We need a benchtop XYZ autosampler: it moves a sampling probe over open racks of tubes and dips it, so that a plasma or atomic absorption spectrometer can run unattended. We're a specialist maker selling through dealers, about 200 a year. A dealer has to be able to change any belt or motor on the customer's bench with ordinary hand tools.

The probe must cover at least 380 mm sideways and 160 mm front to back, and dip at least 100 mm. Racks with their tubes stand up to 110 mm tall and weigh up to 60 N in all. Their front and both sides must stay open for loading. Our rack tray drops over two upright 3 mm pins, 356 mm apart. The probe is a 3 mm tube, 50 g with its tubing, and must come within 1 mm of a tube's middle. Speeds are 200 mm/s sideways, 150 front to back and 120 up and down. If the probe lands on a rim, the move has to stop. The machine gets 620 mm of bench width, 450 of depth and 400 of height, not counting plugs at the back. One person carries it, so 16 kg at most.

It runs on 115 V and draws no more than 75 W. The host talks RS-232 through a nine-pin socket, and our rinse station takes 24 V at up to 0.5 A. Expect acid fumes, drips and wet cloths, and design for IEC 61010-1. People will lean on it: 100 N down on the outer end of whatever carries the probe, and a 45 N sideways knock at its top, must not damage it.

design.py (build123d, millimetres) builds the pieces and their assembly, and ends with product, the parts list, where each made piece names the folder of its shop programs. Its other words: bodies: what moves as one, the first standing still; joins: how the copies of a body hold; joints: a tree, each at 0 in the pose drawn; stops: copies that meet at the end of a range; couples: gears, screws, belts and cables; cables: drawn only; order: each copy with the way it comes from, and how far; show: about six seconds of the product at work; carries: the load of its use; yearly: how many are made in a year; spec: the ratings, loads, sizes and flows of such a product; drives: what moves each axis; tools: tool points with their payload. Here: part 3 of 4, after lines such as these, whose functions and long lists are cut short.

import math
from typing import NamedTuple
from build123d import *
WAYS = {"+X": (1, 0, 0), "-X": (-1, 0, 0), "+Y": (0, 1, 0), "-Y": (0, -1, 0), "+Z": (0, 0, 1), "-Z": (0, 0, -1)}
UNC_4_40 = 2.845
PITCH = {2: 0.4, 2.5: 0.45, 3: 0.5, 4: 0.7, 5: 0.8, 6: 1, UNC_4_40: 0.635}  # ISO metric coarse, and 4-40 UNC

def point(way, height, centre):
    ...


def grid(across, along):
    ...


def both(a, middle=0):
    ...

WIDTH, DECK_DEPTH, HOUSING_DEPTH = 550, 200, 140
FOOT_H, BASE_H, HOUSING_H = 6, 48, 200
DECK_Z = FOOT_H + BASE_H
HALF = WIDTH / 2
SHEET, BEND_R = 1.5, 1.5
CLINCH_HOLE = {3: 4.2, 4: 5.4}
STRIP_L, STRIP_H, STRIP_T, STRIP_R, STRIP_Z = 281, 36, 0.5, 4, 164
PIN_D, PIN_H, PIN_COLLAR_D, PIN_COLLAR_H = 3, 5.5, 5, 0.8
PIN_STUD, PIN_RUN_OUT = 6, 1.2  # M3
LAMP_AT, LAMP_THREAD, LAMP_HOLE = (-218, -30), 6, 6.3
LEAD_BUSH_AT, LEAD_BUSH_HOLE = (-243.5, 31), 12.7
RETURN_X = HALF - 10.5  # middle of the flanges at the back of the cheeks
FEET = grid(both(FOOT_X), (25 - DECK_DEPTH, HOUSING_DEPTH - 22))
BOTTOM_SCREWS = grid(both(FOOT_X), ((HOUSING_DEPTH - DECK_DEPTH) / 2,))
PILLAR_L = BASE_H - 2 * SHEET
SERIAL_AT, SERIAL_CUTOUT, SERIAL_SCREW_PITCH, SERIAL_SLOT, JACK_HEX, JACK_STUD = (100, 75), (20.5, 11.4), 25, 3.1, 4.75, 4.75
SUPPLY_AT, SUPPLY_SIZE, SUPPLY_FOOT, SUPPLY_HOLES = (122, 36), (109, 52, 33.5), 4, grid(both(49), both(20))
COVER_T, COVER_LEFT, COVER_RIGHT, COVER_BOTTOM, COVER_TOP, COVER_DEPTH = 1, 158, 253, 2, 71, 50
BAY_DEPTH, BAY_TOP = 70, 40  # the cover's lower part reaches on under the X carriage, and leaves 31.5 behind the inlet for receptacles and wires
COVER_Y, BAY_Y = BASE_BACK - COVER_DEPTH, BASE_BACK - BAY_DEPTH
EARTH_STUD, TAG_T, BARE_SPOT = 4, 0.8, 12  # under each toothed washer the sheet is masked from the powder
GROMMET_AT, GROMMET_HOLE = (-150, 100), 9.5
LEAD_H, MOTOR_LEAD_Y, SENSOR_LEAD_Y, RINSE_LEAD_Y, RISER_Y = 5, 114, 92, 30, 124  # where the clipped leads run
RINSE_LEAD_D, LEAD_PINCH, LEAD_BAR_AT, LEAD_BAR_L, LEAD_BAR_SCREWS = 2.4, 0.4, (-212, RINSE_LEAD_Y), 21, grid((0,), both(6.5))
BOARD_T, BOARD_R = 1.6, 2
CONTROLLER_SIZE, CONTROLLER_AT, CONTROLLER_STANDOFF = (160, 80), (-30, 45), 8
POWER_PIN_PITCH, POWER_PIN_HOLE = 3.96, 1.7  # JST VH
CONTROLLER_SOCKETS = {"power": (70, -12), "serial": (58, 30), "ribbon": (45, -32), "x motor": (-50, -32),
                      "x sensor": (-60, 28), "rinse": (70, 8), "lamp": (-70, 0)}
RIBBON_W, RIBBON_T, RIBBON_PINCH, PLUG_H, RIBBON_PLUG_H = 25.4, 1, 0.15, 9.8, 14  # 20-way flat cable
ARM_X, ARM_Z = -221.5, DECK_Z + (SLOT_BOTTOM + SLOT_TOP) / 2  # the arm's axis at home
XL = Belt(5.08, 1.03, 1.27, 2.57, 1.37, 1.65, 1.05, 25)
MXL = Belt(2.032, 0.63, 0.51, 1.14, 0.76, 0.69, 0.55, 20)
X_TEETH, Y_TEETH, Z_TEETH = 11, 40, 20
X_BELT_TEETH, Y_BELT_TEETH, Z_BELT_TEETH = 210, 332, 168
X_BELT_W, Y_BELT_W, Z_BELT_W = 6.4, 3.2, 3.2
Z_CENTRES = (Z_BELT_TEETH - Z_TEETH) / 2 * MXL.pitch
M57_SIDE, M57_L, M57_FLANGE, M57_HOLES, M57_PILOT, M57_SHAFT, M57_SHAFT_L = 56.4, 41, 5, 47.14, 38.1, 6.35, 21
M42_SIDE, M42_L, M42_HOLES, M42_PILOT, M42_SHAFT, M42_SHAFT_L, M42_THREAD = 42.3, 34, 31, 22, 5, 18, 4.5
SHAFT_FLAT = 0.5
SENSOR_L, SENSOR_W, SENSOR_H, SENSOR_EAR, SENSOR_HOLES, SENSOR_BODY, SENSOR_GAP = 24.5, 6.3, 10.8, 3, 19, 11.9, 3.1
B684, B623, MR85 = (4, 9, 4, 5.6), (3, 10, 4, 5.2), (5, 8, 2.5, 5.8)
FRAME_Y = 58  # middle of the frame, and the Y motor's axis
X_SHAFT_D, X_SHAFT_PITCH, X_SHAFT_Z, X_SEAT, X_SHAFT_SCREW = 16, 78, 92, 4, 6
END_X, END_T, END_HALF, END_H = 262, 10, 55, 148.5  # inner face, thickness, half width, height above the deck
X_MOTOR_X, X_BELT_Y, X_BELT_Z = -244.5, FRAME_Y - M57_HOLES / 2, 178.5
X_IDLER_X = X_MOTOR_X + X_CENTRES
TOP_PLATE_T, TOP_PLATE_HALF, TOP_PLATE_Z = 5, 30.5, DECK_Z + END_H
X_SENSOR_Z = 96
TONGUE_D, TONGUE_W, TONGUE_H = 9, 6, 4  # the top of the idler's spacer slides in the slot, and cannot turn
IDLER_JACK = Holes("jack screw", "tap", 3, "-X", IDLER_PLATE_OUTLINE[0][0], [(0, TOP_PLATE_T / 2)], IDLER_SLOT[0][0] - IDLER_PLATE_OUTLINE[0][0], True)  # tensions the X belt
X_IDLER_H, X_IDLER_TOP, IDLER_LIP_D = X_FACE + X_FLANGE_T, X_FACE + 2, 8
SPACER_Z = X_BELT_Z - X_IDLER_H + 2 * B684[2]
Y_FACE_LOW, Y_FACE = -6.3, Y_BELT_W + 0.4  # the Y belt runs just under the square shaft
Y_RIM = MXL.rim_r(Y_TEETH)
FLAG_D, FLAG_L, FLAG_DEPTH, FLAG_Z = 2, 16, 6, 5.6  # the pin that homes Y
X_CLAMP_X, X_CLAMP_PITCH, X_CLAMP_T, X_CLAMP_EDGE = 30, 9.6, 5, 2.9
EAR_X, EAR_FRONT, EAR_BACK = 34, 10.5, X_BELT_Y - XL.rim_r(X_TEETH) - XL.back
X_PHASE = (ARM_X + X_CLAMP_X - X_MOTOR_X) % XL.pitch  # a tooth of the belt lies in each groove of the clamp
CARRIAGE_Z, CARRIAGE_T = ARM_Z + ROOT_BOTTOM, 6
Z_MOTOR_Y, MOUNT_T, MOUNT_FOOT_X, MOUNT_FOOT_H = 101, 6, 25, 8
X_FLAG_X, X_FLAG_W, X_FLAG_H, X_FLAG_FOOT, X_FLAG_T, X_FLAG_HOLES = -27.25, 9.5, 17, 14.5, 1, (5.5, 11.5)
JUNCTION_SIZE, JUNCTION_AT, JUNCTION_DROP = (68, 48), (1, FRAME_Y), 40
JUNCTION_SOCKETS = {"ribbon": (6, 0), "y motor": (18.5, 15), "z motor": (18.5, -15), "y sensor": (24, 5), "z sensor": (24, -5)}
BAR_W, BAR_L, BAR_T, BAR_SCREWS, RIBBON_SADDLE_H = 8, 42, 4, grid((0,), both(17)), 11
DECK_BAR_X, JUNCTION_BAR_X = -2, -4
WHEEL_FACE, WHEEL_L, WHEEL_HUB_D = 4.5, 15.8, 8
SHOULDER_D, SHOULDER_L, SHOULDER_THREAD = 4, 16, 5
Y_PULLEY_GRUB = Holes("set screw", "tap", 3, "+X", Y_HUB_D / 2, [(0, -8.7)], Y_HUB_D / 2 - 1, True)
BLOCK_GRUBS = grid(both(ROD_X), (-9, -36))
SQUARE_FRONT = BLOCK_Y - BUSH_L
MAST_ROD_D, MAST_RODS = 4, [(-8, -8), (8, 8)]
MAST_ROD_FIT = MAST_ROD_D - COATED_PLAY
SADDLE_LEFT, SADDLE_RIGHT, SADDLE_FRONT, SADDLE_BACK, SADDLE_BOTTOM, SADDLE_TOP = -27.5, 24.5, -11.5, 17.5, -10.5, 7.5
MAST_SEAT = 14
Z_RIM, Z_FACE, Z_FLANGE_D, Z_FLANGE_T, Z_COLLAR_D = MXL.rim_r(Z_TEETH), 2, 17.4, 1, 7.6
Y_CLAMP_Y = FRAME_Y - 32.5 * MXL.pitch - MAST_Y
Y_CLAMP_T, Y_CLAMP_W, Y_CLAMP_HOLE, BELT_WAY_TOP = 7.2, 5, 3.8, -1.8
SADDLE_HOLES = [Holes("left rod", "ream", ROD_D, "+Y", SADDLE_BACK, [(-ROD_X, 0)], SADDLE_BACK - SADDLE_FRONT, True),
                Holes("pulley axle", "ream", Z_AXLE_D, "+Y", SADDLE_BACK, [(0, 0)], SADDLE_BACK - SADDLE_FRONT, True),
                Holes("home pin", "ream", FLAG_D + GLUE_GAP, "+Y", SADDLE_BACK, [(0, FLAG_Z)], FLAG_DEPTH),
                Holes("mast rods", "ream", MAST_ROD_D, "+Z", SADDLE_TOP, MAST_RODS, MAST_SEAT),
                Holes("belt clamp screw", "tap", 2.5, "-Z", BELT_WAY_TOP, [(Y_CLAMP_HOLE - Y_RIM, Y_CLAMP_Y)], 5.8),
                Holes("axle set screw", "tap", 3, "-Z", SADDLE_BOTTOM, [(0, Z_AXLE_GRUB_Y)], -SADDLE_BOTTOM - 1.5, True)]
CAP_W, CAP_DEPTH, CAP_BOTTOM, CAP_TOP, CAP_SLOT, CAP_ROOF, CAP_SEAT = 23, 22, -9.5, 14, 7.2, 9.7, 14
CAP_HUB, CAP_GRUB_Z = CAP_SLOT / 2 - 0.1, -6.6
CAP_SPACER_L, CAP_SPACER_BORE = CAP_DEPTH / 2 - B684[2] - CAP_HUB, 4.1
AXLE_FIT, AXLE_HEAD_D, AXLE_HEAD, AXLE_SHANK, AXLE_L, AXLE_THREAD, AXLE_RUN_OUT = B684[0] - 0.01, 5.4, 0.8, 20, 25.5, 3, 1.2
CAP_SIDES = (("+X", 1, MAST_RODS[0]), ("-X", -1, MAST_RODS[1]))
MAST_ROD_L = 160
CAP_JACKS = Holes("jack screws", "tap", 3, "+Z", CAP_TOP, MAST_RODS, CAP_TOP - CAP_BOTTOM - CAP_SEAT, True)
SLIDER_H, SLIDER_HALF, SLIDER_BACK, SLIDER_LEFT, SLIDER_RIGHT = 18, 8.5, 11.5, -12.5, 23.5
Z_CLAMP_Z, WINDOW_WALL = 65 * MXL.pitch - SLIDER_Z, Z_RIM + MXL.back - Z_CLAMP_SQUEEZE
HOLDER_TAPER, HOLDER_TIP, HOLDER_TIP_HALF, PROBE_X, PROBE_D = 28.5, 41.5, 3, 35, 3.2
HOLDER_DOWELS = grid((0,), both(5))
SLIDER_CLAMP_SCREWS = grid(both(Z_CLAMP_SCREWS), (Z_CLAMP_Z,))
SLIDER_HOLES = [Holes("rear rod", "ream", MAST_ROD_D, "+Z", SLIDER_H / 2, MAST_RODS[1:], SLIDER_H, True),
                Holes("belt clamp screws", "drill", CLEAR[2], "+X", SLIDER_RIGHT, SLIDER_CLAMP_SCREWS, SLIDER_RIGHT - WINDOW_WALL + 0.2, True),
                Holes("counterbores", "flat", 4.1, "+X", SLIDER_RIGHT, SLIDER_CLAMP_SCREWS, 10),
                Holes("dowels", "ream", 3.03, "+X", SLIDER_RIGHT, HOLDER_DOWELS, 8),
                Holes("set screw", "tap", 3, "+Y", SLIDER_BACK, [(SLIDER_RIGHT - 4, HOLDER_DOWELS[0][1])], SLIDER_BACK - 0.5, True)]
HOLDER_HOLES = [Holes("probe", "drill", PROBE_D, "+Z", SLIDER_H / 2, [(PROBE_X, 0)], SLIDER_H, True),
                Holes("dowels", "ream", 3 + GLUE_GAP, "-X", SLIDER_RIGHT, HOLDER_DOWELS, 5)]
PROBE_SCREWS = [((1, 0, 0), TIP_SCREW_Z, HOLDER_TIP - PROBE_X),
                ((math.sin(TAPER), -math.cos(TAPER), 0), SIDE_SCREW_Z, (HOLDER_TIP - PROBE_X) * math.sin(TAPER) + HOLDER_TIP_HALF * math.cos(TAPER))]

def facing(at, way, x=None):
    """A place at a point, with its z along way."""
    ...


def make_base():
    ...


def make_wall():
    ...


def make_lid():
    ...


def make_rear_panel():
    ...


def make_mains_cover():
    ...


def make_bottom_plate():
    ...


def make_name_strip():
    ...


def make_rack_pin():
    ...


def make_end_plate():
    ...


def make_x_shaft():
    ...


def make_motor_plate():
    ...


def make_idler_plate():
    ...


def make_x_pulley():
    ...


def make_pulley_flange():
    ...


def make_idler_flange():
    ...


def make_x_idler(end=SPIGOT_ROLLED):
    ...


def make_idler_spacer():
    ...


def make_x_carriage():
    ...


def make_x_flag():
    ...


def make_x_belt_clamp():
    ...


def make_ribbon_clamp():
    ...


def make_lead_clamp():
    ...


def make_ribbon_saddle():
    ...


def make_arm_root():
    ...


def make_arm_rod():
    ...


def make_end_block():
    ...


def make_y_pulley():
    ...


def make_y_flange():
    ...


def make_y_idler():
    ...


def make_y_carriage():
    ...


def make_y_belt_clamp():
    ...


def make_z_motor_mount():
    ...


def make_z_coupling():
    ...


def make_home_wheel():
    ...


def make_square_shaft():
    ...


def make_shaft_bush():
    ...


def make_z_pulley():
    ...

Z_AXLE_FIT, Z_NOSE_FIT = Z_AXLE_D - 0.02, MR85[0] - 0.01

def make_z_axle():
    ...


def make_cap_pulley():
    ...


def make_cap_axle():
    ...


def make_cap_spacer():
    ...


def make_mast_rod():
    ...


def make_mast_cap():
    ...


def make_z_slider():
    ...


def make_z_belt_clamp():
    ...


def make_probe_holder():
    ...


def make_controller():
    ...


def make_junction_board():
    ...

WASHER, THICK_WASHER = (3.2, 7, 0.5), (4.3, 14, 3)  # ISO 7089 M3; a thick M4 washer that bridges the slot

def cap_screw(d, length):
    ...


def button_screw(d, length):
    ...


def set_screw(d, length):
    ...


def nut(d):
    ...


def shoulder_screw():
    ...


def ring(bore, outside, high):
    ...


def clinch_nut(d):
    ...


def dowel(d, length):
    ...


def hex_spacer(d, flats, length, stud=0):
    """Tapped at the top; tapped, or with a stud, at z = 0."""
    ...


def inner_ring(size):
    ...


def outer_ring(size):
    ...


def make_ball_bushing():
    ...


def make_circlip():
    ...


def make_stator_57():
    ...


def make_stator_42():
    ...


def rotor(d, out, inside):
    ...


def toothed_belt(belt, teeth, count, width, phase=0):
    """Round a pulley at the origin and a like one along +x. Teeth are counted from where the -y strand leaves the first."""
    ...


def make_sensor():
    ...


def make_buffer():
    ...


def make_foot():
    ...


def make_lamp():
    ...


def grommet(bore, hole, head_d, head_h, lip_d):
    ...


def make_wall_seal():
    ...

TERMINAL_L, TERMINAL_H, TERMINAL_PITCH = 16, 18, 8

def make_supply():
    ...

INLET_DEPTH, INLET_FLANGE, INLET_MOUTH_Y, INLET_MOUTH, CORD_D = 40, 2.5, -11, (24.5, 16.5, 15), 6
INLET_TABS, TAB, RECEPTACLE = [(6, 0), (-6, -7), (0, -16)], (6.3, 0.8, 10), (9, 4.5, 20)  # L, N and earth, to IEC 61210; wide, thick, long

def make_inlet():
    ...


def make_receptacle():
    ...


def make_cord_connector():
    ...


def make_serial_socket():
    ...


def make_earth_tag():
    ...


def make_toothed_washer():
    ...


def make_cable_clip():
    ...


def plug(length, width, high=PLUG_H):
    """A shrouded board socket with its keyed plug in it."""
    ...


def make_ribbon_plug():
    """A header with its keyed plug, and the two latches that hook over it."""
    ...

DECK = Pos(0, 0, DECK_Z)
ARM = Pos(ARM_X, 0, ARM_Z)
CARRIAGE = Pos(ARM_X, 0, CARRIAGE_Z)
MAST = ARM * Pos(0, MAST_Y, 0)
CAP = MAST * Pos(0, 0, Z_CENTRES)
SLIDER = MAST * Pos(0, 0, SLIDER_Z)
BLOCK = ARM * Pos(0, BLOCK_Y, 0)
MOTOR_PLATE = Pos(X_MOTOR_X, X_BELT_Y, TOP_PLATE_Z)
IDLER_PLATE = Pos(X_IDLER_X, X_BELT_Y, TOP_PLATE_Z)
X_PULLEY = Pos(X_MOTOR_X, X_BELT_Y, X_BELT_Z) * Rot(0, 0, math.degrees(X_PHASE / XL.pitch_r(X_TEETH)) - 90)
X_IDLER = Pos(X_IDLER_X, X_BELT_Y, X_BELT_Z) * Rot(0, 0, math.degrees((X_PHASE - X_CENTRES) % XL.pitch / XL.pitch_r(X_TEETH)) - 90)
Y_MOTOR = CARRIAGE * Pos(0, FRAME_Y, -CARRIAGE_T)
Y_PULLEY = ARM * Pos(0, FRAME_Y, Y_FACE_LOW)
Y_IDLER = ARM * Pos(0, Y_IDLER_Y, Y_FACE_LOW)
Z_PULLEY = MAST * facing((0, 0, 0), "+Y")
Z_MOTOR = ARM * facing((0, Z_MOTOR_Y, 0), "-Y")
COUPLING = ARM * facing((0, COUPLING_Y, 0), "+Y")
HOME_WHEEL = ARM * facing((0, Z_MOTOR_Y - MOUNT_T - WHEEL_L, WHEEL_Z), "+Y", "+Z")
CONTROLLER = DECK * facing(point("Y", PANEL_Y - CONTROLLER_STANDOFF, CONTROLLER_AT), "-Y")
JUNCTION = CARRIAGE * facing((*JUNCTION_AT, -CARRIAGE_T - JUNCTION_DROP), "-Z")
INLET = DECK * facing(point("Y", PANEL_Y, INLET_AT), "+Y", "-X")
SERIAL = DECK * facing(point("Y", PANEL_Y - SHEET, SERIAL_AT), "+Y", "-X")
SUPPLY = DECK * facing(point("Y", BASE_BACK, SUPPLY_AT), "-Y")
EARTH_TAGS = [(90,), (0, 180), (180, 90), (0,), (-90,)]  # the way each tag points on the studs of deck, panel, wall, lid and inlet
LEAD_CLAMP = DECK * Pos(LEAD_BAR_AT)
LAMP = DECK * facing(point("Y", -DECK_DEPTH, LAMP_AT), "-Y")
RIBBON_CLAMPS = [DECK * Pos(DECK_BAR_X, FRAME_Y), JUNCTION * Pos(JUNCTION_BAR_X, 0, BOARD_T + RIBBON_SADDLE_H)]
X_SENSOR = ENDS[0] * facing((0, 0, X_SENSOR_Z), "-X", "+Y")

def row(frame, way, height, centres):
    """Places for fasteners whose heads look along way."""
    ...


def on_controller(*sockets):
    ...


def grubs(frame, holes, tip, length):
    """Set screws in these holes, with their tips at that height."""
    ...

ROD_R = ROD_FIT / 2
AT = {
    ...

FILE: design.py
    "Block set screw": row(BLOCK, "-Z", -ROD_R - 4, BLOCK_GRUBS),
    "Z pulley bearing": [Z_PULLEY * Pos(0, 0, k * MR85[2] - Z_FACE) for k in range(2)],
    "Mast rod": row(MAST, "+Z", SADDLE_TOP - MAST_SEAT, MAST_RODS),
    "Cap set screw": [CAP * facing((x + s * (MAST_ROD_FIT / 2 + 6), y, CAP_GRUB_Z), way) for way, s, (x, y) in CAP_SIDES],
    "Cap jack screw": grubs(CAP, CAP_JACKS, SADDLE_TOP - MAST_SEAT + MAST_ROD_L - Z_CENTRES, 10),
    "Cap bearing": [CAP * facing((0, -CAP_DEPTH / 2, 0), "+Y"), CAP * facing((0, CAP_HUB + B684[2], 0), "-Y")],
    "Cap spacer": [CAP * facing((0, y, 0), "+Y") for y in (-CAP_HUB - CAP_SPACER_L, CAP_HUB + B684[2])],
    "Z clamp screw": row(SLIDER, "+X", SLIDER_RIGHT - SLIDER_HOLES[2].depth, SLIDER_CLAMP_SCREWS),
    "Holder dowel": row(SLIDER, "-X", SLIDER_RIGHT + HOLDER_HOLES[1].depth, HOLDER_DOWELS),
    "Probe screw": [SLIDER * Pos(PROBE_X, 0, z) * facing((0, 0, 0), way) * Pos(0, 0, PROBE_D / 2 + 6) for way, z, wall in PROBE_SCREWS],
}
AT["X idler inner ring"], AT["Z pulley inner ring"], AT["Cap inner ring"] = AT["X idler bearing"], AT["Z pulley bearing"], AT["Cap bearing"]


def placed(name, shape):
    return [place * shape for place in AT[name]]


if __name__ == "__main__":
    m3x6, m3x10, m4x6, stud_m3, toothed_washer = button_screw(3, 6), cap_screw(3, 10), button_screw(4, 6), dowel(3, 10), make_toothed_washer()
    clinch_m3, clinch_m4, stator_42, rotor_42 = clinch_nut(3), clinch_nut(4), make_stator_42(), rotor(M42_SHAFT, M42_SHAFT_L, M42_L - 4.1)
    assembly = Compound(children=[
        DECK * make_base(),  # Base-1
        DECK * make_wall(),  # Wall-1
        DECK * make_wall_seal(),  # Wall seal-1
        DECK * make_lid(),  # Lid-1
        DECK * make_rear_panel(),  # Rear panel-1
        Pos(0, 0, FOOT_H) * make_bottom_plate(),  # Bottom plate-1
        DECK * facing((0, 0, STRIP_Z), "-Y") * make_name_strip(),  # Name strip-1
        *placed("Rack pin", make_rack_pin()),  # Rack pin
        *placed("Rack pin nut", nut(3)),  # Rack pin nut
        *placed("Base nut", clinch_m4),  # Base nut
        *placed("Wall foot nut", clinch_m4),  # Wall foot nut
        *placed("Wall rear nut", clinch_m4),  # Wall rear nut
        *placed("Base rear nut", clinch_m4),  # Base rear nut
        *placed("Lid nut", clinch_m4),  # Lid nut
        *placed("Inlet nut", clinch_m3),  # Inlet nut
        *placed("Rinse nut", clinch_m3),  # Rinse nut
        *placed("Rinse screw", m3x6),  # Rinse screw
        *placed("Wall screw", m4x6),  # Wall screw
        *placed("Panel screw", m4x6),  # Panel screw
        *placed("Lid screw", m4x6),  # Lid screw
        *placed("Pillar", hex_spacer(4, 8, PILLAR_L)),  # Pillar
        *placed("Deck screw", m4x6),  # Deck screw
        *placed("Bottom screw", m4x6),  # Bottom screw
        *placed("Foot", make_foot()),  # Foot
        *placed("Foot screw", button_screw(4, 8)),  # Foot screw
        LAMP * make_lamp(),  # Lamp-1
        LAMP * facing((0, 0, -SHEET), "-Z") * nut(LAMP_THREAD),  # Lamp nut-1
        DECK * facing(point("Y", 0, LEAD_BUSH_AT), "-Y") * grommet(RINSE_LEAD_D, LEAD_BUSH_HOLE, 20, 7, 15),  # Lead bush-1
        LEAD_CLAMP * make_lead_clamp(),  # Lead clamp-1
        DECK * Pos(GROMMET_AT) * grommet(6, GROMMET_HOLE, 13, 2, 10.5),  # Grommet-1
        SUPPLY * make_supply(),  # Supply-1
        *placed("Supply stud", stud_m3),  # Supply stud
        *placed("Supply nut", nut(3)),  # Supply nut
        DECK * make_mains_cover(),  # Mains cover-1
        *placed("Cover stud", stud_m3),  # Cover stud
        *placed("Cover spacer", hex_spacer(3, 5.5, COVER_DEPTH)),  # Cover spacer
        *placed("Bay spacer", hex_spacer(3, 5.5, BAY_DEPTH)),  # Bay spacer
        *placed("Cover screw", m3x6),  # Cover screw
        INLET * make_inlet(),  # Inlet-1
        *placed("Receptacle", make_receptacle()),  # Receptacle
        *placed("Inlet screw", m3x6),  # Inlet screw
        INLET * Pos(0, INLET_MOUTH_Y, INLET_FLANGE) * make_cord_connector(),  # Cord connector-1
        SERIAL * make_serial_socket(),  # Serial socket-1
        *placed("Jack screw", hex_spacer(UNC_4_40, JACK_HEX, JACK_HEX, JACK_STUD)),  # Jack screw
        *placed("Earth stud", dowel(EARTH_STUD, 12)),  # Earth stud
        *placed("Earth washer", toothed_washer),  # Earth washer
        *placed("Bond washer", toothed_washer),  # Bond washer
        *placed("Earth tag", make_earth_tag()),  # Earth tag
        *placed("Earth nut", nut(EARTH_STUD)),  # Earth nut
        *placed("Ribbon clamp", make_ribbon_clamp()),  # Ribbon clamp
        *placed("Deck clamp nut", clinch_m3),  # Deck clamp nut
        *placed("Deck clamp screw", button_screw(3, 8)),  # Deck clamp screw
        JUNCTION * Pos(JUNCTION_BAR_X, 0, BOARD_T) * make_ribbon_saddle(),  # Ribbon saddle-1
        *placed("Saddle screw", cap_screw(3, 20)),  # Saddle screw
        *placed("Saddle nut", nut(3)),  # Saddle nut
        *placed("Cable clip", make_cable_clip()),  # Cable clip
        CONTROLLER * make_controller(),  # Controller-1
        *placed("Controller standoff", ring(3, CLINCH_HOLE[3], CONTROLLER_STANDOFF)),  # Controller standoff
        *placed("Controller screw", m3x6),  # Controller screw
        on_controller("power")[0] * plug(7.9, 8.5, 16.5),  # Power plug-1
        *placed("Ribbon plug", make_ribbon_plug()),  # Ribbon plug
        *placed("Motor plug", plug(12.4, 5.75)),  # Motor plug
        *placed("Signal plug", plug(9.9, 5.75)),  # Signal plug
        *placed("Lead plug", plug(7.4, 5.75)),  # Lead plug
        *placed("End plate", make_end_plate()),  # End plate
        *placed("Frame screw", button_screw(4, 12)),  # Frame screw
        *placed("X shaft", make_x_shaft()),  # X shaft
        *placed("Shaft screw", button_screw(X_SHAFT_SCREW, 16)),  # Shaft screw
        *placed("Buffer", make_buffer()),  # Buffer
        *placed("Home sensor", make_sensor()),  # Home sensor
        *placed("Sensor screw", cap_screw(3, 8)),  # Sensor screw
        MOTOR_PLATE * make_motor_plate(),  # Motor plate-1
        MOTOR_PLATE * facing((0, 0, TOP_PLATE_T), "-Z") * make_stator_57(),  # X motor-1
        X_PULLEY * facing((0, 0, TOP_PLATE_Z + TOP_PLATE_T - X_BELT_Z), "-Z") * rotor(M57_SHAFT, M57_SHAFT_L, M57_L - 4.1),  # X rotor-1
        *placed("X motor screw", cap_screw(4, 10)),  # X motor screw
        *placed("Motor plate screw", cap_screw(4, 20)),  # Motor plate screw
        X_PULLEY * make_x_pulley(),  # X pulley-1
        *placed("X pulley set screw", set_screw(3, 5)),  # X pulley set screw
        X_PULLEY * Pos(0, 0, -X_IDLER_H) * make_pulley_flange(),  # Pulley flange-1
        X_PULLEY * facing((0, 0, -X_IDLER_H), "-Z") * m3x6,  # Flange screw-1
        Pos(X_MOTOR_X, X_BELT_Y, X_BELT_Z - X_BELT_W / 2) * toothed_belt(XL, X_TEETH, X_BELT_TEETH, X_BELT_W, X_PHASE),  # X belt-1
        IDLER_PLATE * make_idler_plate(),  # Idler plate-1
        *placed("Idler plate screw", cap_screw(4, 12)),  # Idler plate screw
        X_IDLER * make_x_idler(),  # X idler-1
        X_IDLER * Pos(0, 0, -X_IDLER_H) * make_idler_flange(),  # Idler flange-1
        *placed("X idler bearing", outer_ring(B684)),  # X idler bearing
        *placed("X idler inner ring", inner_ring(B684)),  # X idler inner ring
        Pos(X_IDLER_X, X_BELT_Y, SPACER_Z) * make_idler_spacer(),  # Idler spacer-1
        X_IDLER * facing((0, 0, -X_IDLER_H), "-Z") * cap_screw(4, 16),  # X idler screw-1
        IDLER_PLATE * Pos(0, 0, TOP_PLATE_T) * ring(*THICK_WASHER),  # X idler washer-1
        IDLER_PLATE * Pos(0, 0, TOP_PLATE_T + THICK_WASHER[2]) * cap_screw(4, 14),  # Idler clamp screw-1
        grubs(IDLER_PLATE, IDLER_JACK, -TONGUE_D / 2, 10)[0] * set_screw(3, 10),  # Idler jack screw-1
        CARRIAGE * make_x_carriage(),  # X carriage-1
        *placed("Ball bushing", make_ball_bushing()),  # Ball bushing
        *placed("Circlip", make_circlip()),  # Circlip

        CARRIAGE * Pos(X_FLAG_X, FRAME_Y, -CARRIAGE_T) * make_x_flag(),  # X flag-1
        *placed("Flag screw", cap_screw(3, 6)),  # Flag screw
        JUNCTION * make_junction_board(),  # Junction board-1
        *placed("Junction spacer", hex_spacer(3, 5.5, JUNCTION_DROP, 5)),  # Junction spacer
        *placed("Junction screw", m3x6),  # Junction screw
        ARM * make_arm_root(),  # Arm root-1
        *placed("Root screw", cap_screw(4, 12)),  # Root screw
        *placed("Root dowel", dowel(3, 12)),  # Root dowel
        *placed("Root set screw", set_screw(3, 6)),  # Root set screw
        ARM * Pos(X_CLAMP_X, EAR_BACK + XL.back, X_BELT_Z - ARM_Z) * make_x_belt_clamp(),  # X belt clamp-1
        *placed("X clamp screw", button_screw(2.5, 20)),  # X clamp screw
        *placed("Arm rod", make_arm_rod()),  # Arm rod
        BLOCK * make_end_block(),  # End block-1
        *placed("Block set screw", set_screw(3, 4)),  # Block set screw
        Y_MOTOR * stator_42,  # Y motor-1
        Y_MOTOR * rotor_42,  # Y rotor-1
        *placed("Y motor washer", ring(*WASHER)),  # Y motor washer
        *placed("Y motor screw", m3x10),  # Y motor screw
        Y_PULLEY * make_y_pulley(),  # Y pulley-1
        Y_PULLEY * Pos(0, 0, Y_FACE) * make_y_flange(),  # Y flange-1
        grubs(Y_PULLEY, Y_PULLEY_GRUB, M42_SHAFT / 2 - SHAFT_FLAT, 5)[0] * set_screw(3, 5),  # Y pulley set screw-1
        Y_PULLEY * Pos(0, 0, (Y_FACE - Y_BELT_W) / 2) * Rot(0, 0, -90) * toothed_belt(MXL, Y_TEETH, Y_BELT_TEETH, Y_BELT_W),  # Y belt-1
        Y_IDLER * make_y_idler(),  # Y idler-1
        Y_IDLER * outer_ring(B623),  # Y idler bearing-1
        Y_IDLER * inner_ring(B623),  # Y idler inner ring-1
        Y_IDLER * facing((0, 0, 0), "-Z") * button_screw(3, 10),  # Y idler screw-1
        MAST * make_y_carriage(),  # Y carriage-1
        MAST * facing((0, SADDLE_BACK - FLAG_DEPTH, FLAG_Z), "+Y") * dowel(FLAG_D, FLAG_L),  # Y flag-1
        MAST * Pos(-Y_RIM, Y_CLAMP_Y, BELT_WAY_TOP - Y_CLAMP_W / 2) * make_y_belt_clamp(),  # Y belt clamp-1
        MAST * facing((Y_CLAMP_HOLE - Y_RIM, Y_CLAMP_Y, BELT_WAY_TOP - Y_CLAMP_W), "-Z") * cap_screw(2.5, 10),  # Y clamp screw-1
        ARM * Pos(0, Z_MOTOR_Y, 0) * make_z_motor_mount(),  # Z motor mount-1
        *placed("Mount screw", cap_screw(3, 14)),  # Mount screw
        Z_MOTOR * stator_42,  # Z motor-1
        Z_MOTOR * rotor_42,  # Z rotor-1
        *placed("Z motor screw", m3x10),  # Z motor screw
        COUPLING * make_z_coupling(),  # Z coupling-1
        *placed("Coupling set screw", set_screw(3, 4)),  # Coupling set screw
        HOME_WHEEL * make_home_wheel(),  # Home wheel-1
        HOME_WHEEL * facing((0, 0, WHEEL_L - SHOULDER_L), "-Z") * shoulder_screw(),  # Wheel screw-1
        ARM * facing((0, SQUARE_FRONT, 0), "+Y") * make_square_shaft(),  # Square shaft-1
        BLOCK * facing((0, 0, 0), "+Y") * make_shaft_bush(),  # Shaft bush-1
        Z_PULLEY * make_z_pulley(),  # Z pulley-1
        *placed("Z pulley bearing", outer_ring(MR85)),  # Z pulley bearing
        *placed("Z pulley inner ring", inner_ring(MR85)),  # Z pulley inner ring
        Z_PULLEY * make_z_axle(),  # Z axle-1
        grubs(MAST, SADDLE_HOLES[-1], -Z_AXLE_FIT / 2, 6)[0] * set_screw(3, 6),  # Axle set screw-1
        *placed("Mast rod", make_mast_rod()),  # Mast rod
        CAP * make_mast_cap(),  # Mast cap-1
        *placed("Cap set screw", set_screw(3, 6)),  # Cap set screw
        *placed("Cap jack screw", set_screw(3, 10)),  # Cap jack screw
        *placed("Cap bearing", outer_ring(B684)),  # Cap bearing
        *placed("Cap inner ring", inner_ring(B684)),  # Cap inner ring
        AT["Cap bearing"][0] * make_cap_axle(),  # Cap axle-1
        *placed("Cap spacer", make_cap_spacer()),  # Cap spacer
        AT["Cap spacer"][1] * Pos(0, 0, CAP_SPACER_L) * nut(AXLE_THREAD),  # Cap nut-1
        CAP * facing((0, 0, 0), "+Y") * make_cap_pulley(),  # Cap pulley-1
        MAST * facing((0, -Z_BELT_W / 2, 0), "+Y", "+Z") * toothed_belt(MXL, Z_TEETH, Z_BELT_TEETH, Z_BELT_W),  # Z belt-1
        SLIDER * make_z_slider(),  # Z slider-1
        SLIDER * facing((Z_RIM, 0, Z_CLAMP_Z), "+Y", "-X") * make_z_belt_clamp(),  # Z belt clamp-1
        *placed("Z clamp screw", cap_screw(2, 12)),  # Z clamp screw
        SLIDER * make_probe_holder(),  # Probe holder-1
        *placed("Holder dowel", dowel(3, 12)),  # Holder dowel
        grubs(SLIDER, SLIDER_HOLES[4], 1.5, 6)[0] * set_screw(3, 6),  # Holder set screw-1
        *placed("Probe screw", cap_screw(2.5, 6)),  # Probe screw
    ])


# ---------------------------------------------------------------- product

def every(*names):
    """All copies of these pieces; a name with its number stands for itself."""
    return [copy for name in names for copy in ([name] if name[-1].isdigit() else [f"{name}-{k + 1}" for k in range(len(AT.get(name, [0])))])]


def some(name, *numbers):
    return [f"{name}-{k}" for k in numbers]


def where(frame, *at):
    return [round(v, 3) for v in (frame * Pos(*at)).position]


def put(way, travel, *names):
    return {"put": every(*names), "from": list(WAYS.get(way, way)), "travel": travel}


def moved(name, *path):
    return {"put": every(name), "path": [list(move) for move in path]}


def group(name, first, *steps):
    return {"group": name, "steps": [{"put": every(first)}, *steps]}


def fit(name, way, travel):
    return {"put": ["@" + name], "from": list(WAYS[way]), "travel": travel}


def earthing(number, way):
    """The stud is pressed in from behind its sheet; a toothed washer, the tags, a second washer and the nut go on along way."""
    before = sum(len(turns) for turns in EARTH_TAGS[:number - 1])
    tags = some("Earth tag", *range(before + 1, before + len(EARTH_TAGS[number - 1]) + 1))
    stack = [f"Earth washer-{2 * number - 1}", *tags, f"Earth washer-{2 * number}", f"Earth nut-{number}"]
    return [put(tuple(-v for v in WAYS[way]), 15, f"Earth stud-{number}"), *[put(way, 15, copy) for copy in stack]]


def joined(kind, host, *names):
    return [[copy, f"{host}-1" if host[-1].isalpha() else host, kind] for copy in every(*names)]


def made(material, finish, *names):
    return {name: {"folder": name.lower().replace(" ", "_"), "material": material, "finish": finish} for name in names}


def bought(kind, *names, **more):
    return {name: {"bought": kind, **more} for name in names}


def thread(d, at, start, end, male=False):
    return {"male": male, "d": d, "pitch": PITCH[d], "from": [*at, start], "to": [*at, end]}


CREAM, STONE, BROWN = "#c6c4a6 paint", "#9f9d80 paint", "#3f231d plastic"
ALU, BLACK = "aluminium 6061-T6", "#1c1c1e paint"
X_MOTOR = "stepper motor NEMA 23, 57 x 41, shaft 6.35 x 21, 1.8 deg, 0.55 N m, 2 A"
YZ_MOTOR = "stepper motor NEMA 17, 42 x 34, shaft 5 x 18, 1.8 deg, 0.22 N m, 0.85 A"
X_TORQUE, YZ_TORQUE = 550, 220  # holding torque in N mm, with the rated current in both phases
# The Z driver gives 0.39 of the motor's 0.85 A. A probe that meets a rim stalls the motor at 11 N, under the 12 N that the belt may carry
Z_TORQUE = YZ_TORQUE * 0.39 / 0.85
MICROSTEPPED, RUNNING = 0.707, 0.7  # the share of it that sine currents of that peak give, and the share of this that is left at speed
PIECES = {
    **made("steel DC01", STONE, "Base", "Bottom plate"),
    **made("steel DC01", CREAM, "Wall", "Lid"),
    **made("steel DC01", BLACK, "Rear panel"),
    **made("PC", "#1a1a18 plastic", "Name strip"),
    **made(ALU, "#202124 anodised", "End plate", "Motor plate", "Idler plate", "X carriage", "Arm root", "Z motor mount", "End block", "Mast cap", "Idler spacer"),
    **made(ALU, "aluminium", "X pulley", "X idler", "Y pulley", "Y flange", "Cap pulley", "Cap spacer", "X belt clamp", "Y belt clamp", "Z belt clamp"),
    **made(ALU, "#c8c8c4 anodised", "Z pulley"),
    **made("phenolic laminate", BROWN, "Y carriage", "Z slider", "Probe holder"),
    **made("acetal (POM)", "black plastic", "Y idler", "Shaft bush", "Home wheel", "Ribbon clamp", "Ribbon saddle", "Lead clamp"),
    **made("stainless steel 303", "stainless steel", "Square shaft", "Rack pin", "Cap axle"),
    **made("stainless steel 303", "blackened steel", "Z axle"),
    **made("stainless steel 304", "stainless steel", "X flag", "Pulley flange", "Idler flange"),
    **made("hardened shaft steel", "steel", "X shaft", "Arm rod", "Mast rod"),
    **made("FR4", "green plastic", "Controller", "Junction board"),
    **made("brass C360", "brass", "Z coupling"),
    **made("galvanised steel DX51D", "zinc steel", "Mains cover"),
    **bought("CLINCH M4", "Base nut", "Wall foot nut", "Base rear nut", "Wall rear nut", "Lid nut"),
    **bought("CLINCH M3", "Inlet nut", "Rinse nut", "Deck clamp nut"),
    **bought("STANDOFF M3x8", "Controller standoff"),
    **bought("STUD M3x10", "Supply stud", "Cover stud"),
    **bought("STUD M4x12", "Earth stud"),
    **bought("ISO7380 M2.5x20", "X clamp screw", finish="stainless steel"),
    **bought("ISO7380 M3x6", "Inlet screw", "Controller screw", "Junction screw", "Flange screw", "Cover screw"),
    **bought("ISO7380 M3x8", "Deck clamp screw"),
    **bought("ISO7380 M3x6", "Rinse screw", finish="stainless steel"),
    **bought("ISO7380 M3x10", "Y idler screw", finish="stainless steel"),
    **bought("ISO7380 M4x6", "Wall screw", "Panel screw", "Lid screw", "Bottom screw"),
    **bought("ISO7380 M4x6", "Deck screw", finish=STONE),
    **bought("ISO7380 M4x8", "Foot screw"),
    **bought("ISO7380 M4x12", "Frame screw"),
    **bought("ISO7380 M6x16", "Shaft screw"),
    **bought("ISO4762 M2.5x6", "Probe screw", finish="stainless steel"),
    **bought("ISO4762 M2x12", "Z clamp screw", finish="stainless steel"),
    **bought("ISO4762 M2.5x10", "Y clamp screw", finish="stainless steel"),
    **bought("ISO4762 M3x6", "Flag screw"),
    **bought("ISO4762 M3x8", "Sensor screw"),
    **bought("ISO4762 M3x10", "Y motor screw", "Z motor screw"),
    **bought("ISO4762 M3x14", "Mount screw"),
    **bought("ISO4762 M3x20", "Saddle screw"),
    **bought("ISO4762 M4x10", "X motor screw"),
    **bought("ISO4762 M4x12", "Root screw", "Idler plate screw"),
    **bought("ISO4762 M4x14", "Idler clamp screw"),
    **bought("ISO4762 M4x20", "Motor plate screw"),
    **bought("ISO4762 M4x16", "X idler screw"),
    **bought("ISO4026 M3x4", "Block set screw", "Coupling set screw"),
    **bought("ISO4026 M3x5", "X pulley set screw", "Y pulley set screw"),
    **bought("ISO4026 M3x6", "Root set screw", "Cap set screw", "Holder set screw", "Axle set screw"),
    **bought("ISO4026 M3x10", "Idler jack screw", "Cap jack screw"),
    **bought("ISO4032 M3", "Rack pin nut", "Supply nut", "Saddle nut"),
    **bought("ISO4032 M3", "Cap nut", finish="stainless steel"),
    **bought("ISO4032 M4", "Earth nut"),
    **bought("ISO7089 M3", "Y motor washer"),
    **bought("thick washer 4.3 x 14 x 3", "X idler washer", material="steel", finish="zinc steel"),
    **bought("ISO2338 2x16", "Y flag"),
    **bought("ISO2338 3x12", "Root dowel", "Holder dowel"),
    **bought("shoulder screw 4 x 16, thread M3", "Wheel screw", material="stainless steel 303", finish="stainless steel",
             threads=[thread(3, (0, 0), -SHOULDER_L, -SHOULDER_L - SHOULDER_THREAD, True)]),
    **bought("BEARING 684", "X idler bearing", "X idler inner ring", "Cap bearing", "Cap inner ring"),
    **bought("BEARING 623", "Y idler bearing", "Y idler inner ring"),
    **bought("ball bearing MR85ZZ, 5 x 8 x 2.5", "Z pulley bearing", "Z pulley inner ring", material="steel", finish="steel"),
    **bought("self-aligning linear ball bushing KS16-PP, 16 x 26 x 36, sealed, static rating 950 N", "Ball bushing", material="steel", finish="steel", grams=28),
    **bought("circlip DIN 471 26 x 1.2", "Circlip", material="spring steel", finish="blackened steel", flexible=True),
    **bought(X_MOTOR, "X motor", material="steel", finish="black paint", grams=455),
    **bought(X_MOTOR, "X rotor", material="steel", finish="steel"),
    **bought(YZ_MOTOR, "Y motor", "Z motor", material="steel", finish="black paint", grams=212,
             threads=[thread(3, at, 0, -M42_THREAD) for at in grid(both(M42_HOLES / 2), both(M42_HOLES / 2))]),
    **bought(YZ_MOTOR, "Y rotor", "Z rotor", material="steel", finish="steel"),
    **bought("timing belt 420XL025, endless, 210 teeth, 6.4 wide", "X belt", material="rubber CR", finish="#2c2c2c rubber"),
    **bought("timing belt MXL, endless, 332 teeth, 3.2 wide", "Y belt", material="rubber CR", finish="#35322a rubber"),
    **bought("timing belt MXL, endless, 168 teeth, 3.2 wide", "Z belt", material="rubber CR", finish="#4a4842 rubber"),
    **bought("polyurethane sealant, black, one bead", "Wall seal", material="rubber", finish="black rubber"),
    **bought("slotted optical switch 5 V, 3.1 gap, with leads", "Home sensor", material="PC", finish="black plastic", grams=3),
    **bought("push-in rubber buffer 10 x 3", "Buffer", material="rubber", finish="black rubber"),
    **bought("screw-on rubber foot 20 x 6 with steel washer", "Foot", material="rubber", finish="black rubber"),
    **bought("rubber strain-relief bush for a 12.7 hole", "Lead bush", material="rubber", finish="black rubber"),
    **bought("rubber grommet for a 9.5 hole", "Grommet", material="rubber", finish="black rubber"),
    **bought("panel indicator lamp, green LED 24 V 10 mA, M6 body", "Lamp", material="PC", finish="#12b45a plastic", grams=2,
             threads=[thread(LAMP_THREAD, (0, 0), 0, -12, True)]),
    **bought("ISO4032 M6", "Lamp nut"),
    **bought("toothed lock washer DIN 6797 A 4.3", "Earth washer", "Bond washer", material="spring steel", finish="zinc steel"),
    **bought("hexagon spacer M4 x 45, tapped at both ends", "Pillar", material="brass", finish="nickel",
             threads=[thread(4, (0, 0), 0, 10), thread(4, (0, 0), PILLAR_L, PILLAR_L - 10)]),
    **bought("hexagon spacer M3 x 40, male and female", "Junction spacer", material="aluminium", finish="aluminium",
             threads=[thread(3, (0, 0), 0, -5, True), thread(3, (0, 0), JUNCTION_DROP, JUNCTION_DROP - 10)]),
    **bought("D-sub jack screw, 4-40 UNC inside and outside", "Jack screw", material="brass", finish="nickel",
             threads=[thread(UNC_4_40, (0, 0), 0, -JACK_STUD, True), thread(UNC_4_40, (0, 0), JACK_HEX, 1)]),
    **bought("hexagon spacer M3 x 50, tapped at both ends", "Cover spacer", material="brass", finish="nickel",
             threads=[thread(3, (0, 0), 0, 10), thread(3, (0, 0), COVER_DEPTH, COVER_DEPTH - 10)]),
    **bought("hexagon spacer M3 x 70, tapped at both ends", "Bay spacer", material="brass", finish="nickel",
             threads=[thread(3, (0, 0), 0, 10), thread(3, (0, 0), BAY_DEPTH, BAY_DEPTH - 10)]),
    **bought("potted power supply, double insulated, 100-240 V in, 24 V 3.75 A 90 W out, 109 x 52 x 33.5", "Supply", material="PBT-GF30 V0", finish="black plastic", grams=260),
    **bought("mains inlet IEC C14 250 V 2 A with fuse, two-pole switch, filter and 6.3 tabs", "Inlet", material="PA6 V0", finish="black plastic", grams=75),
    **bought("fully insulated crimp receptacle 6.3 x 0.8", "Receptacle", material="PA6 V0", finish="red plastic", grams=1),
    **bought("mains cord with IEC C13 connector, 3 x 0.75", "Cord connector", material="PVC", finish="black plastic", grams=40),
    **bought("D-sub socket DE-9, solder cups, flange tapped 4-40 UNC", "Serial socket", material="steel", finish="nickel", grams=7,
             threads=[thread(UNC_4_40, at, 0, -3) for at in grid(both(SERIAL_SCREW_PITCH / 2), (0,))]),
    **bought("crimp ring terminal M4", "Earth tag", material="copper", finish="tin"),
    **bought("self-adhesive cable clip for leads to 4.5", "Cable clip", material="PA6", finish="grey plastic"),
    **bought("JST VH 2-way socket with keyed plug, 10 A", "Power plug", material="PA6", finish="white plastic"),
    **bought("IDC 20-way latching header with keyed plug, 1 A a way", "Ribbon plug", material="PBT-GF30", finish="grey plastic"),
    **bought("JST XH 4-way socket with keyed plug, 3 A", "Motor plug", material="PA6", finish="white plastic"),
    **bought("JST XH 3-way socket with keyed plug, 3 A", "Signal plug", material="PA6", finish="white plastic"),
    **bought("JST XH 2-way socket with keyed plug, 3 A", "Lead plug", material="PA6", finish="white plastic"),
}
PIECES["X idler"]["set"] = True
PIECES["Rack pin"]["threads"] = [thread(PIN_D, (0, 0), -PIN_RUN_OUT, -PIN_STUD, True)]
PIECES["Cap axle"]["threads"] = [thread(AXLE_THREAD, (0, 0), AXLE_SHANK + AXLE_RUN_OUT, AXLE_L, True)]

CONTROLLER_PLUGS = ["Power plug-1", "Ribbon plug-1", "Motor plug-1", "Signal plug-1", "Signal plug-2", "Lead plug-1", "Lead plug-2"]
JUNCTION_PLUGS = ["Ribbon plug-2", "Motor plug-2", "Motor plug-3", "Signal plug-3", "Signal plug-4"]
BODIES = {
    "frame": every("Base"),
    "x rotor": every("X rotor", "X pulley", "X pulley set screw", "Pulley flange", "Flange screw"),
    "x idler": every("X idler", "Idler flange", "X idler bearing"),
    "arm": every("X carriage", "Ball bushing", "Circlip", "X flag", "Flag screw", "Junction board", "Junction spacer", "Junction screw", *JUNCTION_PLUGS,
                 "Arm root", "Root screw", "Root dowel", "Root set screw", "X belt clamp", "X clamp screw", "Arm rod", "End block", "Block set screw", "Shaft bush",
                 "Y motor", "Y motor washer", "Y motor screw", "Y belt", "Y idler inner ring", "Y idler screw", "Z motor mount", "Mount screw", "Z motor", "Z motor screw",
                 "Wheel screw", "Ribbon clamp-2", "Ribbon saddle", "Saddle screw", "Saddle nut", *some("Home sensor", 2, 3), *some("Sensor screw", 3, 4, 5, 6)),
    "y rotor": every("Y rotor", "Y pulley", "Y flange", "Y pulley set screw"),
    "y idler": every("Y idler", "Y idler bearing"),
    "z rotor": every("Z rotor", "Z coupling", "Coupling set screw", "Square shaft"),
    "home wheel": every("Home wheel"),
    "mast": every("Y carriage", "Y flag", "Y belt clamp", "Y clamp screw", "Z axle", "Axle set screw", "Z pulley inner ring",
                  "Mast rod", "Mast cap", "Cap set screw", "Cap jack screw", "Cap bearing", "Z belt"),
    "z pulley": every("Z pulley", "Z pulley bearing"),
    "cap pulley": every("Cap pulley", "Cap axle", "Cap inner ring", "Cap spacer", "Cap nut"),
    "slider": every("Z slider", "Z belt clamp", "Z clamp screw", "Probe holder", "Holder dowel", "Holder set screw", "Probe screw"),
}


def hinge(name, on, frame, way):
    return {"name": name, "type": "hinge", "on": on, "moves": name, "at": where(frame, 0, 0, 0), "axis": list(WAYS[way])}


def slide(name, on, moves, frame, way, travel):
    return {"name": name, "type": "slide", "on": on, "moves": moves, "at": where(frame, 0, 0, 0), "axis": list(WAYS[way]), "range": [round(v, 2) for v in travel]}


def drive(joint, motor, torque, belt, teeth, speed):
    peak = MICROSTEPPED * torque / belt.pitch_r(teeth)
    return {"joint": joint, "by": [f"{motor} motor-1", f"{motor} rotor-1"], "rated": int(RUNNING * peak), "peak": int(peak), "speed": speed}


# Set screws, the cap's nut, and the screws of belt clamps, pulleys, idlers and the home wheel's axle, go in with threadlocker.
# The belts are tensioned by the idler's jack screw (X), the motor's slots (Y) and the cap's jack screws (Z).
# The home wheel is meshed with the slider at the top, and the middle of its vane in the switch.
# The bare spots round the bonding studs and the bond washers are lacquered once their nuts and screws are tight.
# The leads are plugged into the controller while the rear panel lies on the bench behind the case.
ORDER = [
    group("mast", "Y carriage",
          put("+Z", 20, "Mast rod-2"), put("+Y", 15, "Y flag"), put("+Z", 40, "Z slider"),
          group("z loop", "Z pulley", put("-Y", 10, "Z pulley bearing-2", "Z pulley inner ring-2"), put("-Y", 10, "Z pulley bearing-1", "Z pulley inner ring-1"), put("-Y", 15, "Z belt")),
          fit("z loop", "-Z", 180), put("-Y", 20, "Z axle"), put("-Z", 12, "Axle set screw"), put("-Y", 20, "Cap pulley"), put("+Z", 170, "Mast rod-1"),
          group("cap", "Mast cap", put("-Y", 30, "Cap bearing-2", "Cap inner ring-2")), fit("cap", "+Z", 30),
          group("axle", "Cap axle", put("+Y", 30, "Cap bearing-1", "Cap inner ring-1"), put("+Y", 30, "Cap spacer-1")), fit("axle", "-Y", 30),
          put("+Y", 12, "Cap spacer-2"), put("+Y", 10, "Cap nut"), put("+Z", 15, "Cap jack screw"), put("+X", 25, "Cap set screw-1"), put("-X", 25, "Cap set screw-2"),
          moved("Z belt clamp", (-1.5, 0, 0), (0, 0, -20), (0, -25, 0)), put("+X", 25, "Z clamp screw"),
          group("holder", "Probe holder", put("-X", 10, "Holder dowel"), put("+X", 10, "Probe screw-1"), put(PROBE_SCREWS[1][0], 10, "Probe screw-2")),
          fit("holder", "+X", 15), put("+Y", 15, "Holder set screw")),
    group("rods", "Arm root",
          put("-Z", 10, "Root dowel"), put("-Y", 20, "Home sensor-2"), put("-Y", 25, *some("Sensor screw", 3, 4)),
          put("-Y", 30, "Arm rod"), put("+Z", 12, "Root set screw"), fit("mast", "-Y", 280), put("-Y", 350, "Square shaft"),
          group("tip", "End block", put("+Y", 12, "Shaft bush")), fit("tip", "-Y", 55), put("-Z", 10, "Block set screw"),
          # The Y belt is looped over its idler and its pulley, and rises with them into block, carriage and root, which are all open below
          group("y loop", "Y idler", put("-Z", 10, "Y idler bearing", "Y idler inner ring"), {"put": ["Y belt-1"], "in_place": "wound"},
                put("-Z", 10, "Y pulley"), put("+Z", 10, "Y flange")),
          fit("y loop", "-Z", 30), put("-Z", 20, "Y idler screw"), put("-Z", 12, "Y belt clamp"), put("-Z", 15, "Y clamp screw")),
    group("drive", "X carriage",
          put("-Z", 60, "Y motor", "Y rotor"), put("+Z", 10, "Y motor washer"), put("+Z", 15, "Y motor screw"),
          fit("rods", "+Z", 30), put("-Z", 45, "Root screw"), put("+X", 45, "Y pulley set screw"),  # the pulley goes onto the motor's shaft as the root goes onto its dowels
          put("+X", 40, "Ball bushing-1", "Ball bushing-3"), put("-X", 40, "Ball bushing-2"),
          put("-X", 8, *some("Circlip", 1, 3, 5)), put("+X", 8, *some("Circlip", 2, 4, 6)),
          put("-Z", 30, "X flag"), put("-Z", 35, "Flag screw"),
          group("z drive", "Z motor mount", put("+Y", 30, "Z motor", "Z rotor"), put("-Y", 20, "Z motor screw"), put("-Y", 25, "Z coupling"), put("+X", 25, "Coupling set screw-2"),
                put("-Y", 15, "Home sensor-3"), put("-Y", 20, *some("Sensor screw", 5, 6))),
          fit("z drive", "+Y", 45), put("+Z", 40, "Mount screw"), put("+X", 45, "Coupling set screw-1"),
          put("-Y", 25, "Home wheel"), put("-Y", 25, "Wheel screw"),
          put("-Z", 20, "Junction spacer"),
          group("junction", "Junction board", put("-Z", 10, *JUNCTION_PLUGS), put("-Z", 20, "Ribbon saddle"), put("-Z", 10, "Ribbon clamp-2"),
                put("-Z", 25, "Saddle screw"), put("+Z", 10, "Saddle nut")),
          fit("junction", "-Z", 20), put("-Z", 20, "Junction screw"),
          put("+X", 120, "X shaft"),
          group("left end", "End plate-1", put("+X", 15, "Buffer-1"), put("+X", 15, "Home sensor-1"), put("+X", 20, *some("Sensor screw", 1, 2))),
          group("right end", "End plate-2", put("-X", 15, "Buffer-2")),
          fit("left end", "-X", 25), fit("right end", "+X", 25), put("-X", 20, *some("Shaft screw", 1, 2)), put("+X", 20, *some("Shaft screw", 3, 4)),
          group("x drive", "Motor plate", put("+Z", 30, "X motor", "X rotor"), put("+Z", 50, "X motor screw"), put("-Z", 30, "X pulley"),
                put(tuple(X_PULLEY.x_axis.direction), 35, "X pulley set screw"), put("-Z", 10, "Pulley flange"), put("-Z", 12, "Flange screw")),
          fit("x drive", "+Z", 50), put("+Z", 60, "Motor plate screw"),
          group("x return", "Idler flange", put("+Z", 10, "X idler"), put("-Z", 15, "X idler bearing-2", "X idler inner ring-2"), put("-Z", 10, "X idler bearing-1", "X idler inner ring-1"),
                put("+Z", 20, "Idler spacer"), put("-Z", 25, "X idler screw"), put("+Z", 20, "Idler plate")),
          fit("x return", "+Z", 45), put("+Z", 20, "Idler plate screw"),
          {"put": ["X belt-1"], "in_place": "threaded"},
          put("-X", 15, "Idler jack screw"), put("+Z", 12, "X idler washer"), put("+Z", 20, "Idler clamp screw"), moved("X belt clamp", (0, 2, 0), (0, 0, 40)), put("-Y", 25, "X clamp screw")),
    {"put": ["Base-1"]},
    *[moved(f"Base nut-{k + 1}", (0, 0, 5), (-math.copysign(30, x), 0, 0), (0, 0, -20)) for k, (x, y) in enumerate(FEET + BOTTOM_SCREWS)],
    {"put": every("Base rear nut"), "path": [[0, -8, 0], [0, 0, -45]]},
    *earthing(1, "+Z"), put("+Z", 12, "Rack pin"), put("-Z", 10, "Rack pin nut"), put("-Y", 25, "Lamp"), put("+Y", 25, "Lamp nut"), put("+Z", 10, "Grommet"),
    put("-Z", 50, "Pillar"), put("+Z", 12, "Deck screw"), put("-Z", 50, "Deck clamp nut"), put("+Z", 10, *some("Cable clip", 1, 2, 3, 5)),
    group("wall", "Wall", put("+Z", 5, "Wall foot nut"), put("-Y", 5, "Wall rear nut"), put("+Y", 5, "Rinse nut"), put("-Y", 10, "Rinse screw"), put("-Y", 10, "Lead bush"),
          *earthing(3, "-Y"), put("+X", 10, "Cable clip-4")),
    fit("wall", "+Z", 20), put("-Z", 55, "Wall screw"), {"put": ["Wall seal-1"], "in_place": "poured"}, put("+Z", 10, "Lead clamp"), put("+Z", 12, *some("Deck clamp screw", 3, 4)),
    fit("drive", "+Z", 200), put("-Z", 55, *some("Bond washer", 1, 2, 3, 4)), put("-Z", 60, "Frame screw"), put("+Z", 10, "Ribbon clamp-1"), put("+Z", 12, *some("Deck clamp screw", 1, 2)),
    group("rear", "Rear panel", put("-Y", 5, "Lid nut", "Inlet nut"), put("+Y", 12, "Controller standoff", "Supply stud", "Cover stud"),
          *earthing(5, "-Y"), *earthing(2, "-Y"),
          put("+Y", 60, "Inlet"), put("+Y", 12, "Inlet screw"), put("-Y", 15, "Receptacle"), put("-Y", 12, "Serial socket"), put("+Y", 10, "Jack screw"),
          put("-Y", 20, "Supply"), put("-Y", 40, "Supply nut"), put("-Y", 15, "Cover spacer", "Bay spacer"), put("-Y", 75, "Mains cover"), put("-Y", 12, "Cover screw"),
          group("controller", "Controller", put("-Y", 10, *CONTROLLER_PLUGS)), fit("controller", "-Y", 20), put("-Y", 20, "Controller screw")),
    fit("rear", "+Y", 80), put("+Y", 12, "Panel screw"),
    put("-Z", 10, "Bottom plate"), put("-Z", 10, *some("Bond washer", 5, 6)), put("-Z", 12, "Bottom screw"), put("-Z", 10, "Foot"), put("-Z", 15, "Foot screw"),
    group("lid", "Lid", put("-Y", 5, "Name strip"), *earthing(4, "-X")), fit("lid", "+Z", 180), put("+Y", 12, "Lid screw"), put("+Y", 25, "Cord connector"),
]


def run(body, d, *corners, bend_r=3.3):
    """Points along a lead through these corners, each bent at a radius of so many diameters."""
    corners = [Vector(corner) for corner in corners]
    ways = [(b - a).normalized() for a, b in zip(corners, corners[1:])]
    points = [(corners[0], ways[0])]
    for corner, before, after in zip(corners[1:], ways, ways[1:]):
        reach = bend_r * d * math.tan(math.radians(before.get_angle(after)) / 2)
        points += [(corner - before * reach, before), (corner + after * reach, after)]
    return [[body, [round(v, 2) for v in at], [round(v, 3) for v in way]] for at, way in points + [(corners[-1], ways[-1])]]


def lead(d, finish, *corners, **more):
    return {"d": d, "finish": finish, "through": run("frame", d, *corners, **more)}


def arm_lead(d, socket, *corners, aside=0):
    """From a plug of the junction board, round the board's right edge; x is measured from the arm's axis."""
    x, y, z = where(JUNCTION, *JUNCTION_SOCKETS[socket], BOARD_T + PLUG_H)
    corners = [(x, y, z), (x, y, z - 5 * d), *[(ARM_X + u, v, w) for u, v, w in corners]]
    return {"d": d, "finish": "grey plastic", "through": run("arm", d, *[(u + aside, v + aside, w + aside * (k > 0)) for k, (u, v, w) in enumerate(corners)])}


def from_controller(socket, y, high=PLUG_H):
    """A plug of the controller, and the corner in front of it at which its lead turns."""
    x, top, z = where(CONTROLLER, *CONTROLLER_SOCKETS[socket], BOARD_T + high)
    return (x, top, z), (x, y, z)


def at_supply(end, side, out):
    """The corner in front of a terminal of the supply, and the terminal. end: 1 for mains, -1 for 24 V."""
    x, y, z = where(SUPPLY, end * SUPPLY_SIZE[0] / 2, side * TERMINAL_PITCH / 2, TERMINAL_H - 6)
    return (x + end * out, y, z), (x, y, z)


def from_inlet(tab):
    """The end of a receptacle on the inlet, and the corner at which its wire turns in the cover's bay."""
    start = where(AT["Receptacle"][tab], 0, 0, -RECEPTACLE[2])
    return start, (start[0], BAY_Y + 4.5, start[2])


def mains_lead(tab, side, finish):
    corner, terminal = at_supply(1, side, 8)
    start, turn = from_inlet(tab)
    return lead(2, finish, start, turn, (corner[0], *turn[1:]), corner, terminal)


def dc_lead(side, finish, y):
    (x, top, z), _ = from_controller("power", y, 16.5)
    corner, terminal = at_supply(-1, side, 8)
    x += side * POWER_PIN_PITCH / 2
    return lead(2, finish, (x, top, z), (x, y, z), (corner[0], y, corner[2]), corner, terminal)


def lamp_lead(side, finish):
    (x, top, z), _ = from_controller("lamp", 0)
    loop = [(u, GROMMET_AT[1], w) for u, w in ((x, z), (-200, z), (-200, 80), (GROMMET_AT[0], 80), (GROMMET_AT[0], 35))]
    corners = [(x, top, z), *loop, (LAMP_X, -150, LAMP_Z), (LAMP_X, 16 - DECK_DEPTH, LAMP_Z)]
    return lead(1.4, finish, *[(u + side, v - side * (0 < k < 6), w) for k, (u, v, w) in enumerate(corners)])


EARTH_WIRE = "#6fae2a plastic"
RIBBON_Z, RIBBON_LOOP_X, RIBBON_LOOP_H = DECK_Z + RIBBON_T / 2, 120, 20
RIBBON_START = from_controller("ribbon", 100, RIBBON_PLUG_H)
RIBBON_GRIP, RIBBON_END = (where(RIBBON_CLAMPS[1], x, 0, RIBBON_T / 2) for x in (-BAR_W / 2, JUNCTION_SOCKETS["ribbon"][0] - JUNCTION_BAR_X - 3.6))
CORD_START = where(INLET, 0, INLET_MOUTH_Y, INLET_FLANGE)
ON_DECK, TO_DECK, TO_WALL, ON_WALL, TO_LID, ON_LID, FROM_INLET = (where(tag, 16, 0, 1.8) for tag in AT["Earth tag"])
INLET_EARTH = from_inlet(2)
DECK_LEAD_Z, RISER_X = DECK_Z + LEAD_H, SHEET - HALF + LEAD_H
SENSOR_START, SENSOR_RISER_X = from_controller("x sensor", 110), 1.5 - END_X
RINSE_START, RINSE_CLAMPED_Z = from_controller("rinse", 88), DECK_Z + RINSE_LEAD_D / 2

BUSH_X, BUSH_Z = LEAD_BUSH_AT[0], DECK_Z + LEAD_BUSH_AT[1]
LAMP_X, LAMP_Z = LAMP_AT[0], DECK_Z + LAMP_AT[1]

# Electrics
# Mains, 115 V 0.8 A: cord > inlet with its 2 A fuse, filter and two-pole switch > insulated receptacles > supply L and N, all under the earthed cover.
#   The machine has no stop button: the mains switch cuts all three drives.
# Earth: inlet > its own stud in the rear panel. A second stud there > deck, and > wall > lid. The supply is double insulated, and takes none.
#   Toothed washers on bare metal bond the X frame and the bottom plate through their screws.
# 24 V, 3.75 A, from the supply: two leads > controller J1 > fuse F1 > drivers U3, U4, U5, the 5 V converter U6 and the lamp.
# 5 V, 0.5 A, from U6: microcontroller U1, RS-232 interface U2 and sensors.
# X motor, 2 A peak a phase: U3 > J2 > its own four-core lead.
# Y and Z motors, 0.85 and 0.39 A peak a phase: U4 and U5 > J3 > flat cable, two ways a lead > junction board J2 and J3 > a twisted pair for each phase.
#   U5 reports a stall of the Z motor to U1, which sets its threshold over one serial wire: that is the slider on the cap, or the probe on an obstacle.
#   U3 reports a stall of the X motor in the same way, and U1 then cuts that motor's current. U1 also checks X at its home switch before each sample.
# X home sensor: J4 > three-core lead. Y and Z home sensors: J3 > flat cable > junction board J4 and J5 > three-core leads.
# Lamp: J5, through the grommet in the deck. Host: J6 > DE-9 socket. Rinse station, 0.5 A: fuse F2 and the short-proof switch Q1 > J7 > the lead through the front wall.
# There are no brakes, encoders or fans. Both boards are lacquered against fumes, but for their sockets.
# Every lead between the case and the rear panel has a service loop, so that the panel can be drawn back and laid on the bench with all of them slack.
CABLES = [
    lead(CORD_D, "black rubber", CORD_START, (CORD_START[0], 222, CORD_START[2]), (292, 222, 58), (320, 150, 40), (352, 108, 40), (381, 44, 3.1), (440, -24, 3.1), bend_r=6.5),
    mains_lead(0, 1, "brown plastic"), mains_lead(1, -1, "blue plastic"),
    lead(2, EARTH_WIRE, *INLET_EARTH, (FROM_INLET[0], *INLET_EARTH[1][1:]), (*FROM_INLET[:2], INLET_EARTH[0][2]), FROM_INLET),
    lead(2, EARTH_WIRE, TO_DECK, (242, *TO_DECK[1:]), *[(257, y, z) for y, z in ((122, TO_DECK[2]), (122, 88), (70, 88), (70, 72), (122, 72), (122, ON_DECK[2]))],
         (257, 80, ON_DECK[2]), (ON_DECK[0], 64, ON_DECK[2]), ON_DECK),
    lead(2, EARTH_WIRE, TO_WALL, (125, *TO_WALL[1:]), (125, *ON_WALL[1:]), ON_WALL),
    lead(2, EARTH_WIRE, TO_LID, (*TO_LID[:2], 166), (RETURN_X, 122, 186), (RETURN_X, 122, 217), (RETURN_X, 76, 217), (RETURN_X, 76, 231), (RETURN_X, 124, 231),
         (ON_LID[0], 124, ON_LID[2]), ON_LID),  # the loop lets the lid lift off
    dc_lead(-1, "black plastic", 96), dc_lead(1, "red plastic", 104),
    lead(4, "grey plastic", *from_controller("x motor", 105), *[(x, y, DECK_LEAD_Z) for x, y in ((-20, 105), (-20, 78), (-95, 78), (-130, MOTOR_LEAD_Y), (-225, MOTOR_LEAD_Y))],
         (RISER_X, RISER_Y + 3, 68), (RISER_X, RISER_Y, 100), (RISER_X, RISER_Y, 236), (-252, 90, 236), (-252, X_BELT_Y + M57_SIDE / 2, 236)),
    lead(2.5, "grey plastic", *SENSOR_START, *[(x, SENSOR_START[1][1], z) for x, z in ((-130, 112), (-235, 112), (-235, 72), (-175, 72))],
         (-175, SENSOR_LEAD_Y, DECK_LEAD_Z), (SENSOR_RISER_X, SENSOR_LEAD_Y, DECK_LEAD_Z), (SENSOR_RISER_X, SENSOR_LEAD_Y, 127), (SENSOR_RISER_X, FRAME_Y, 127),
         where(X_SENSOR, 0, 0, 1.5)[:2] + [DECK_Z + X_SENSOR_Z - SENSOR_W / 2]),
    lead(2.5, "grey plastic", *from_controller("serial", 110), (42, 110, 120), (86, 110, 120), (SERIAL_AT[0], 110, DECK_Z + SERIAL_AT[1]), where(SERIAL, 0, 0, -10)),
    lamp_lead(-1.1, "red plastic"), lamp_lead(1.1, "black plastic"),
    lead(RINSE_LEAD_D, "black rubber", *RINSE_START, (*RINSE_START[1][:2], DECK_LEAD_Z), (140, RINSE_START[1][1], DECK_LEAD_Z),
         *[(x, RINSE_LEAD_Y, DECK_LEAD_Z) for x in (140, -175)], *[(x, RINSE_LEAD_Y, RINSE_CLAMPED_Z) for x in both(12, LEAD_BAR_AT[0])[::-1]],
         (BUSH_X, RINSE_LEAD_Y, BUSH_Z), (BUSH_X, -14, BUSH_Z), (-229, -17, 77), (-216, -12, 74), (-212, -9, 85), (-215, -7, 93)),
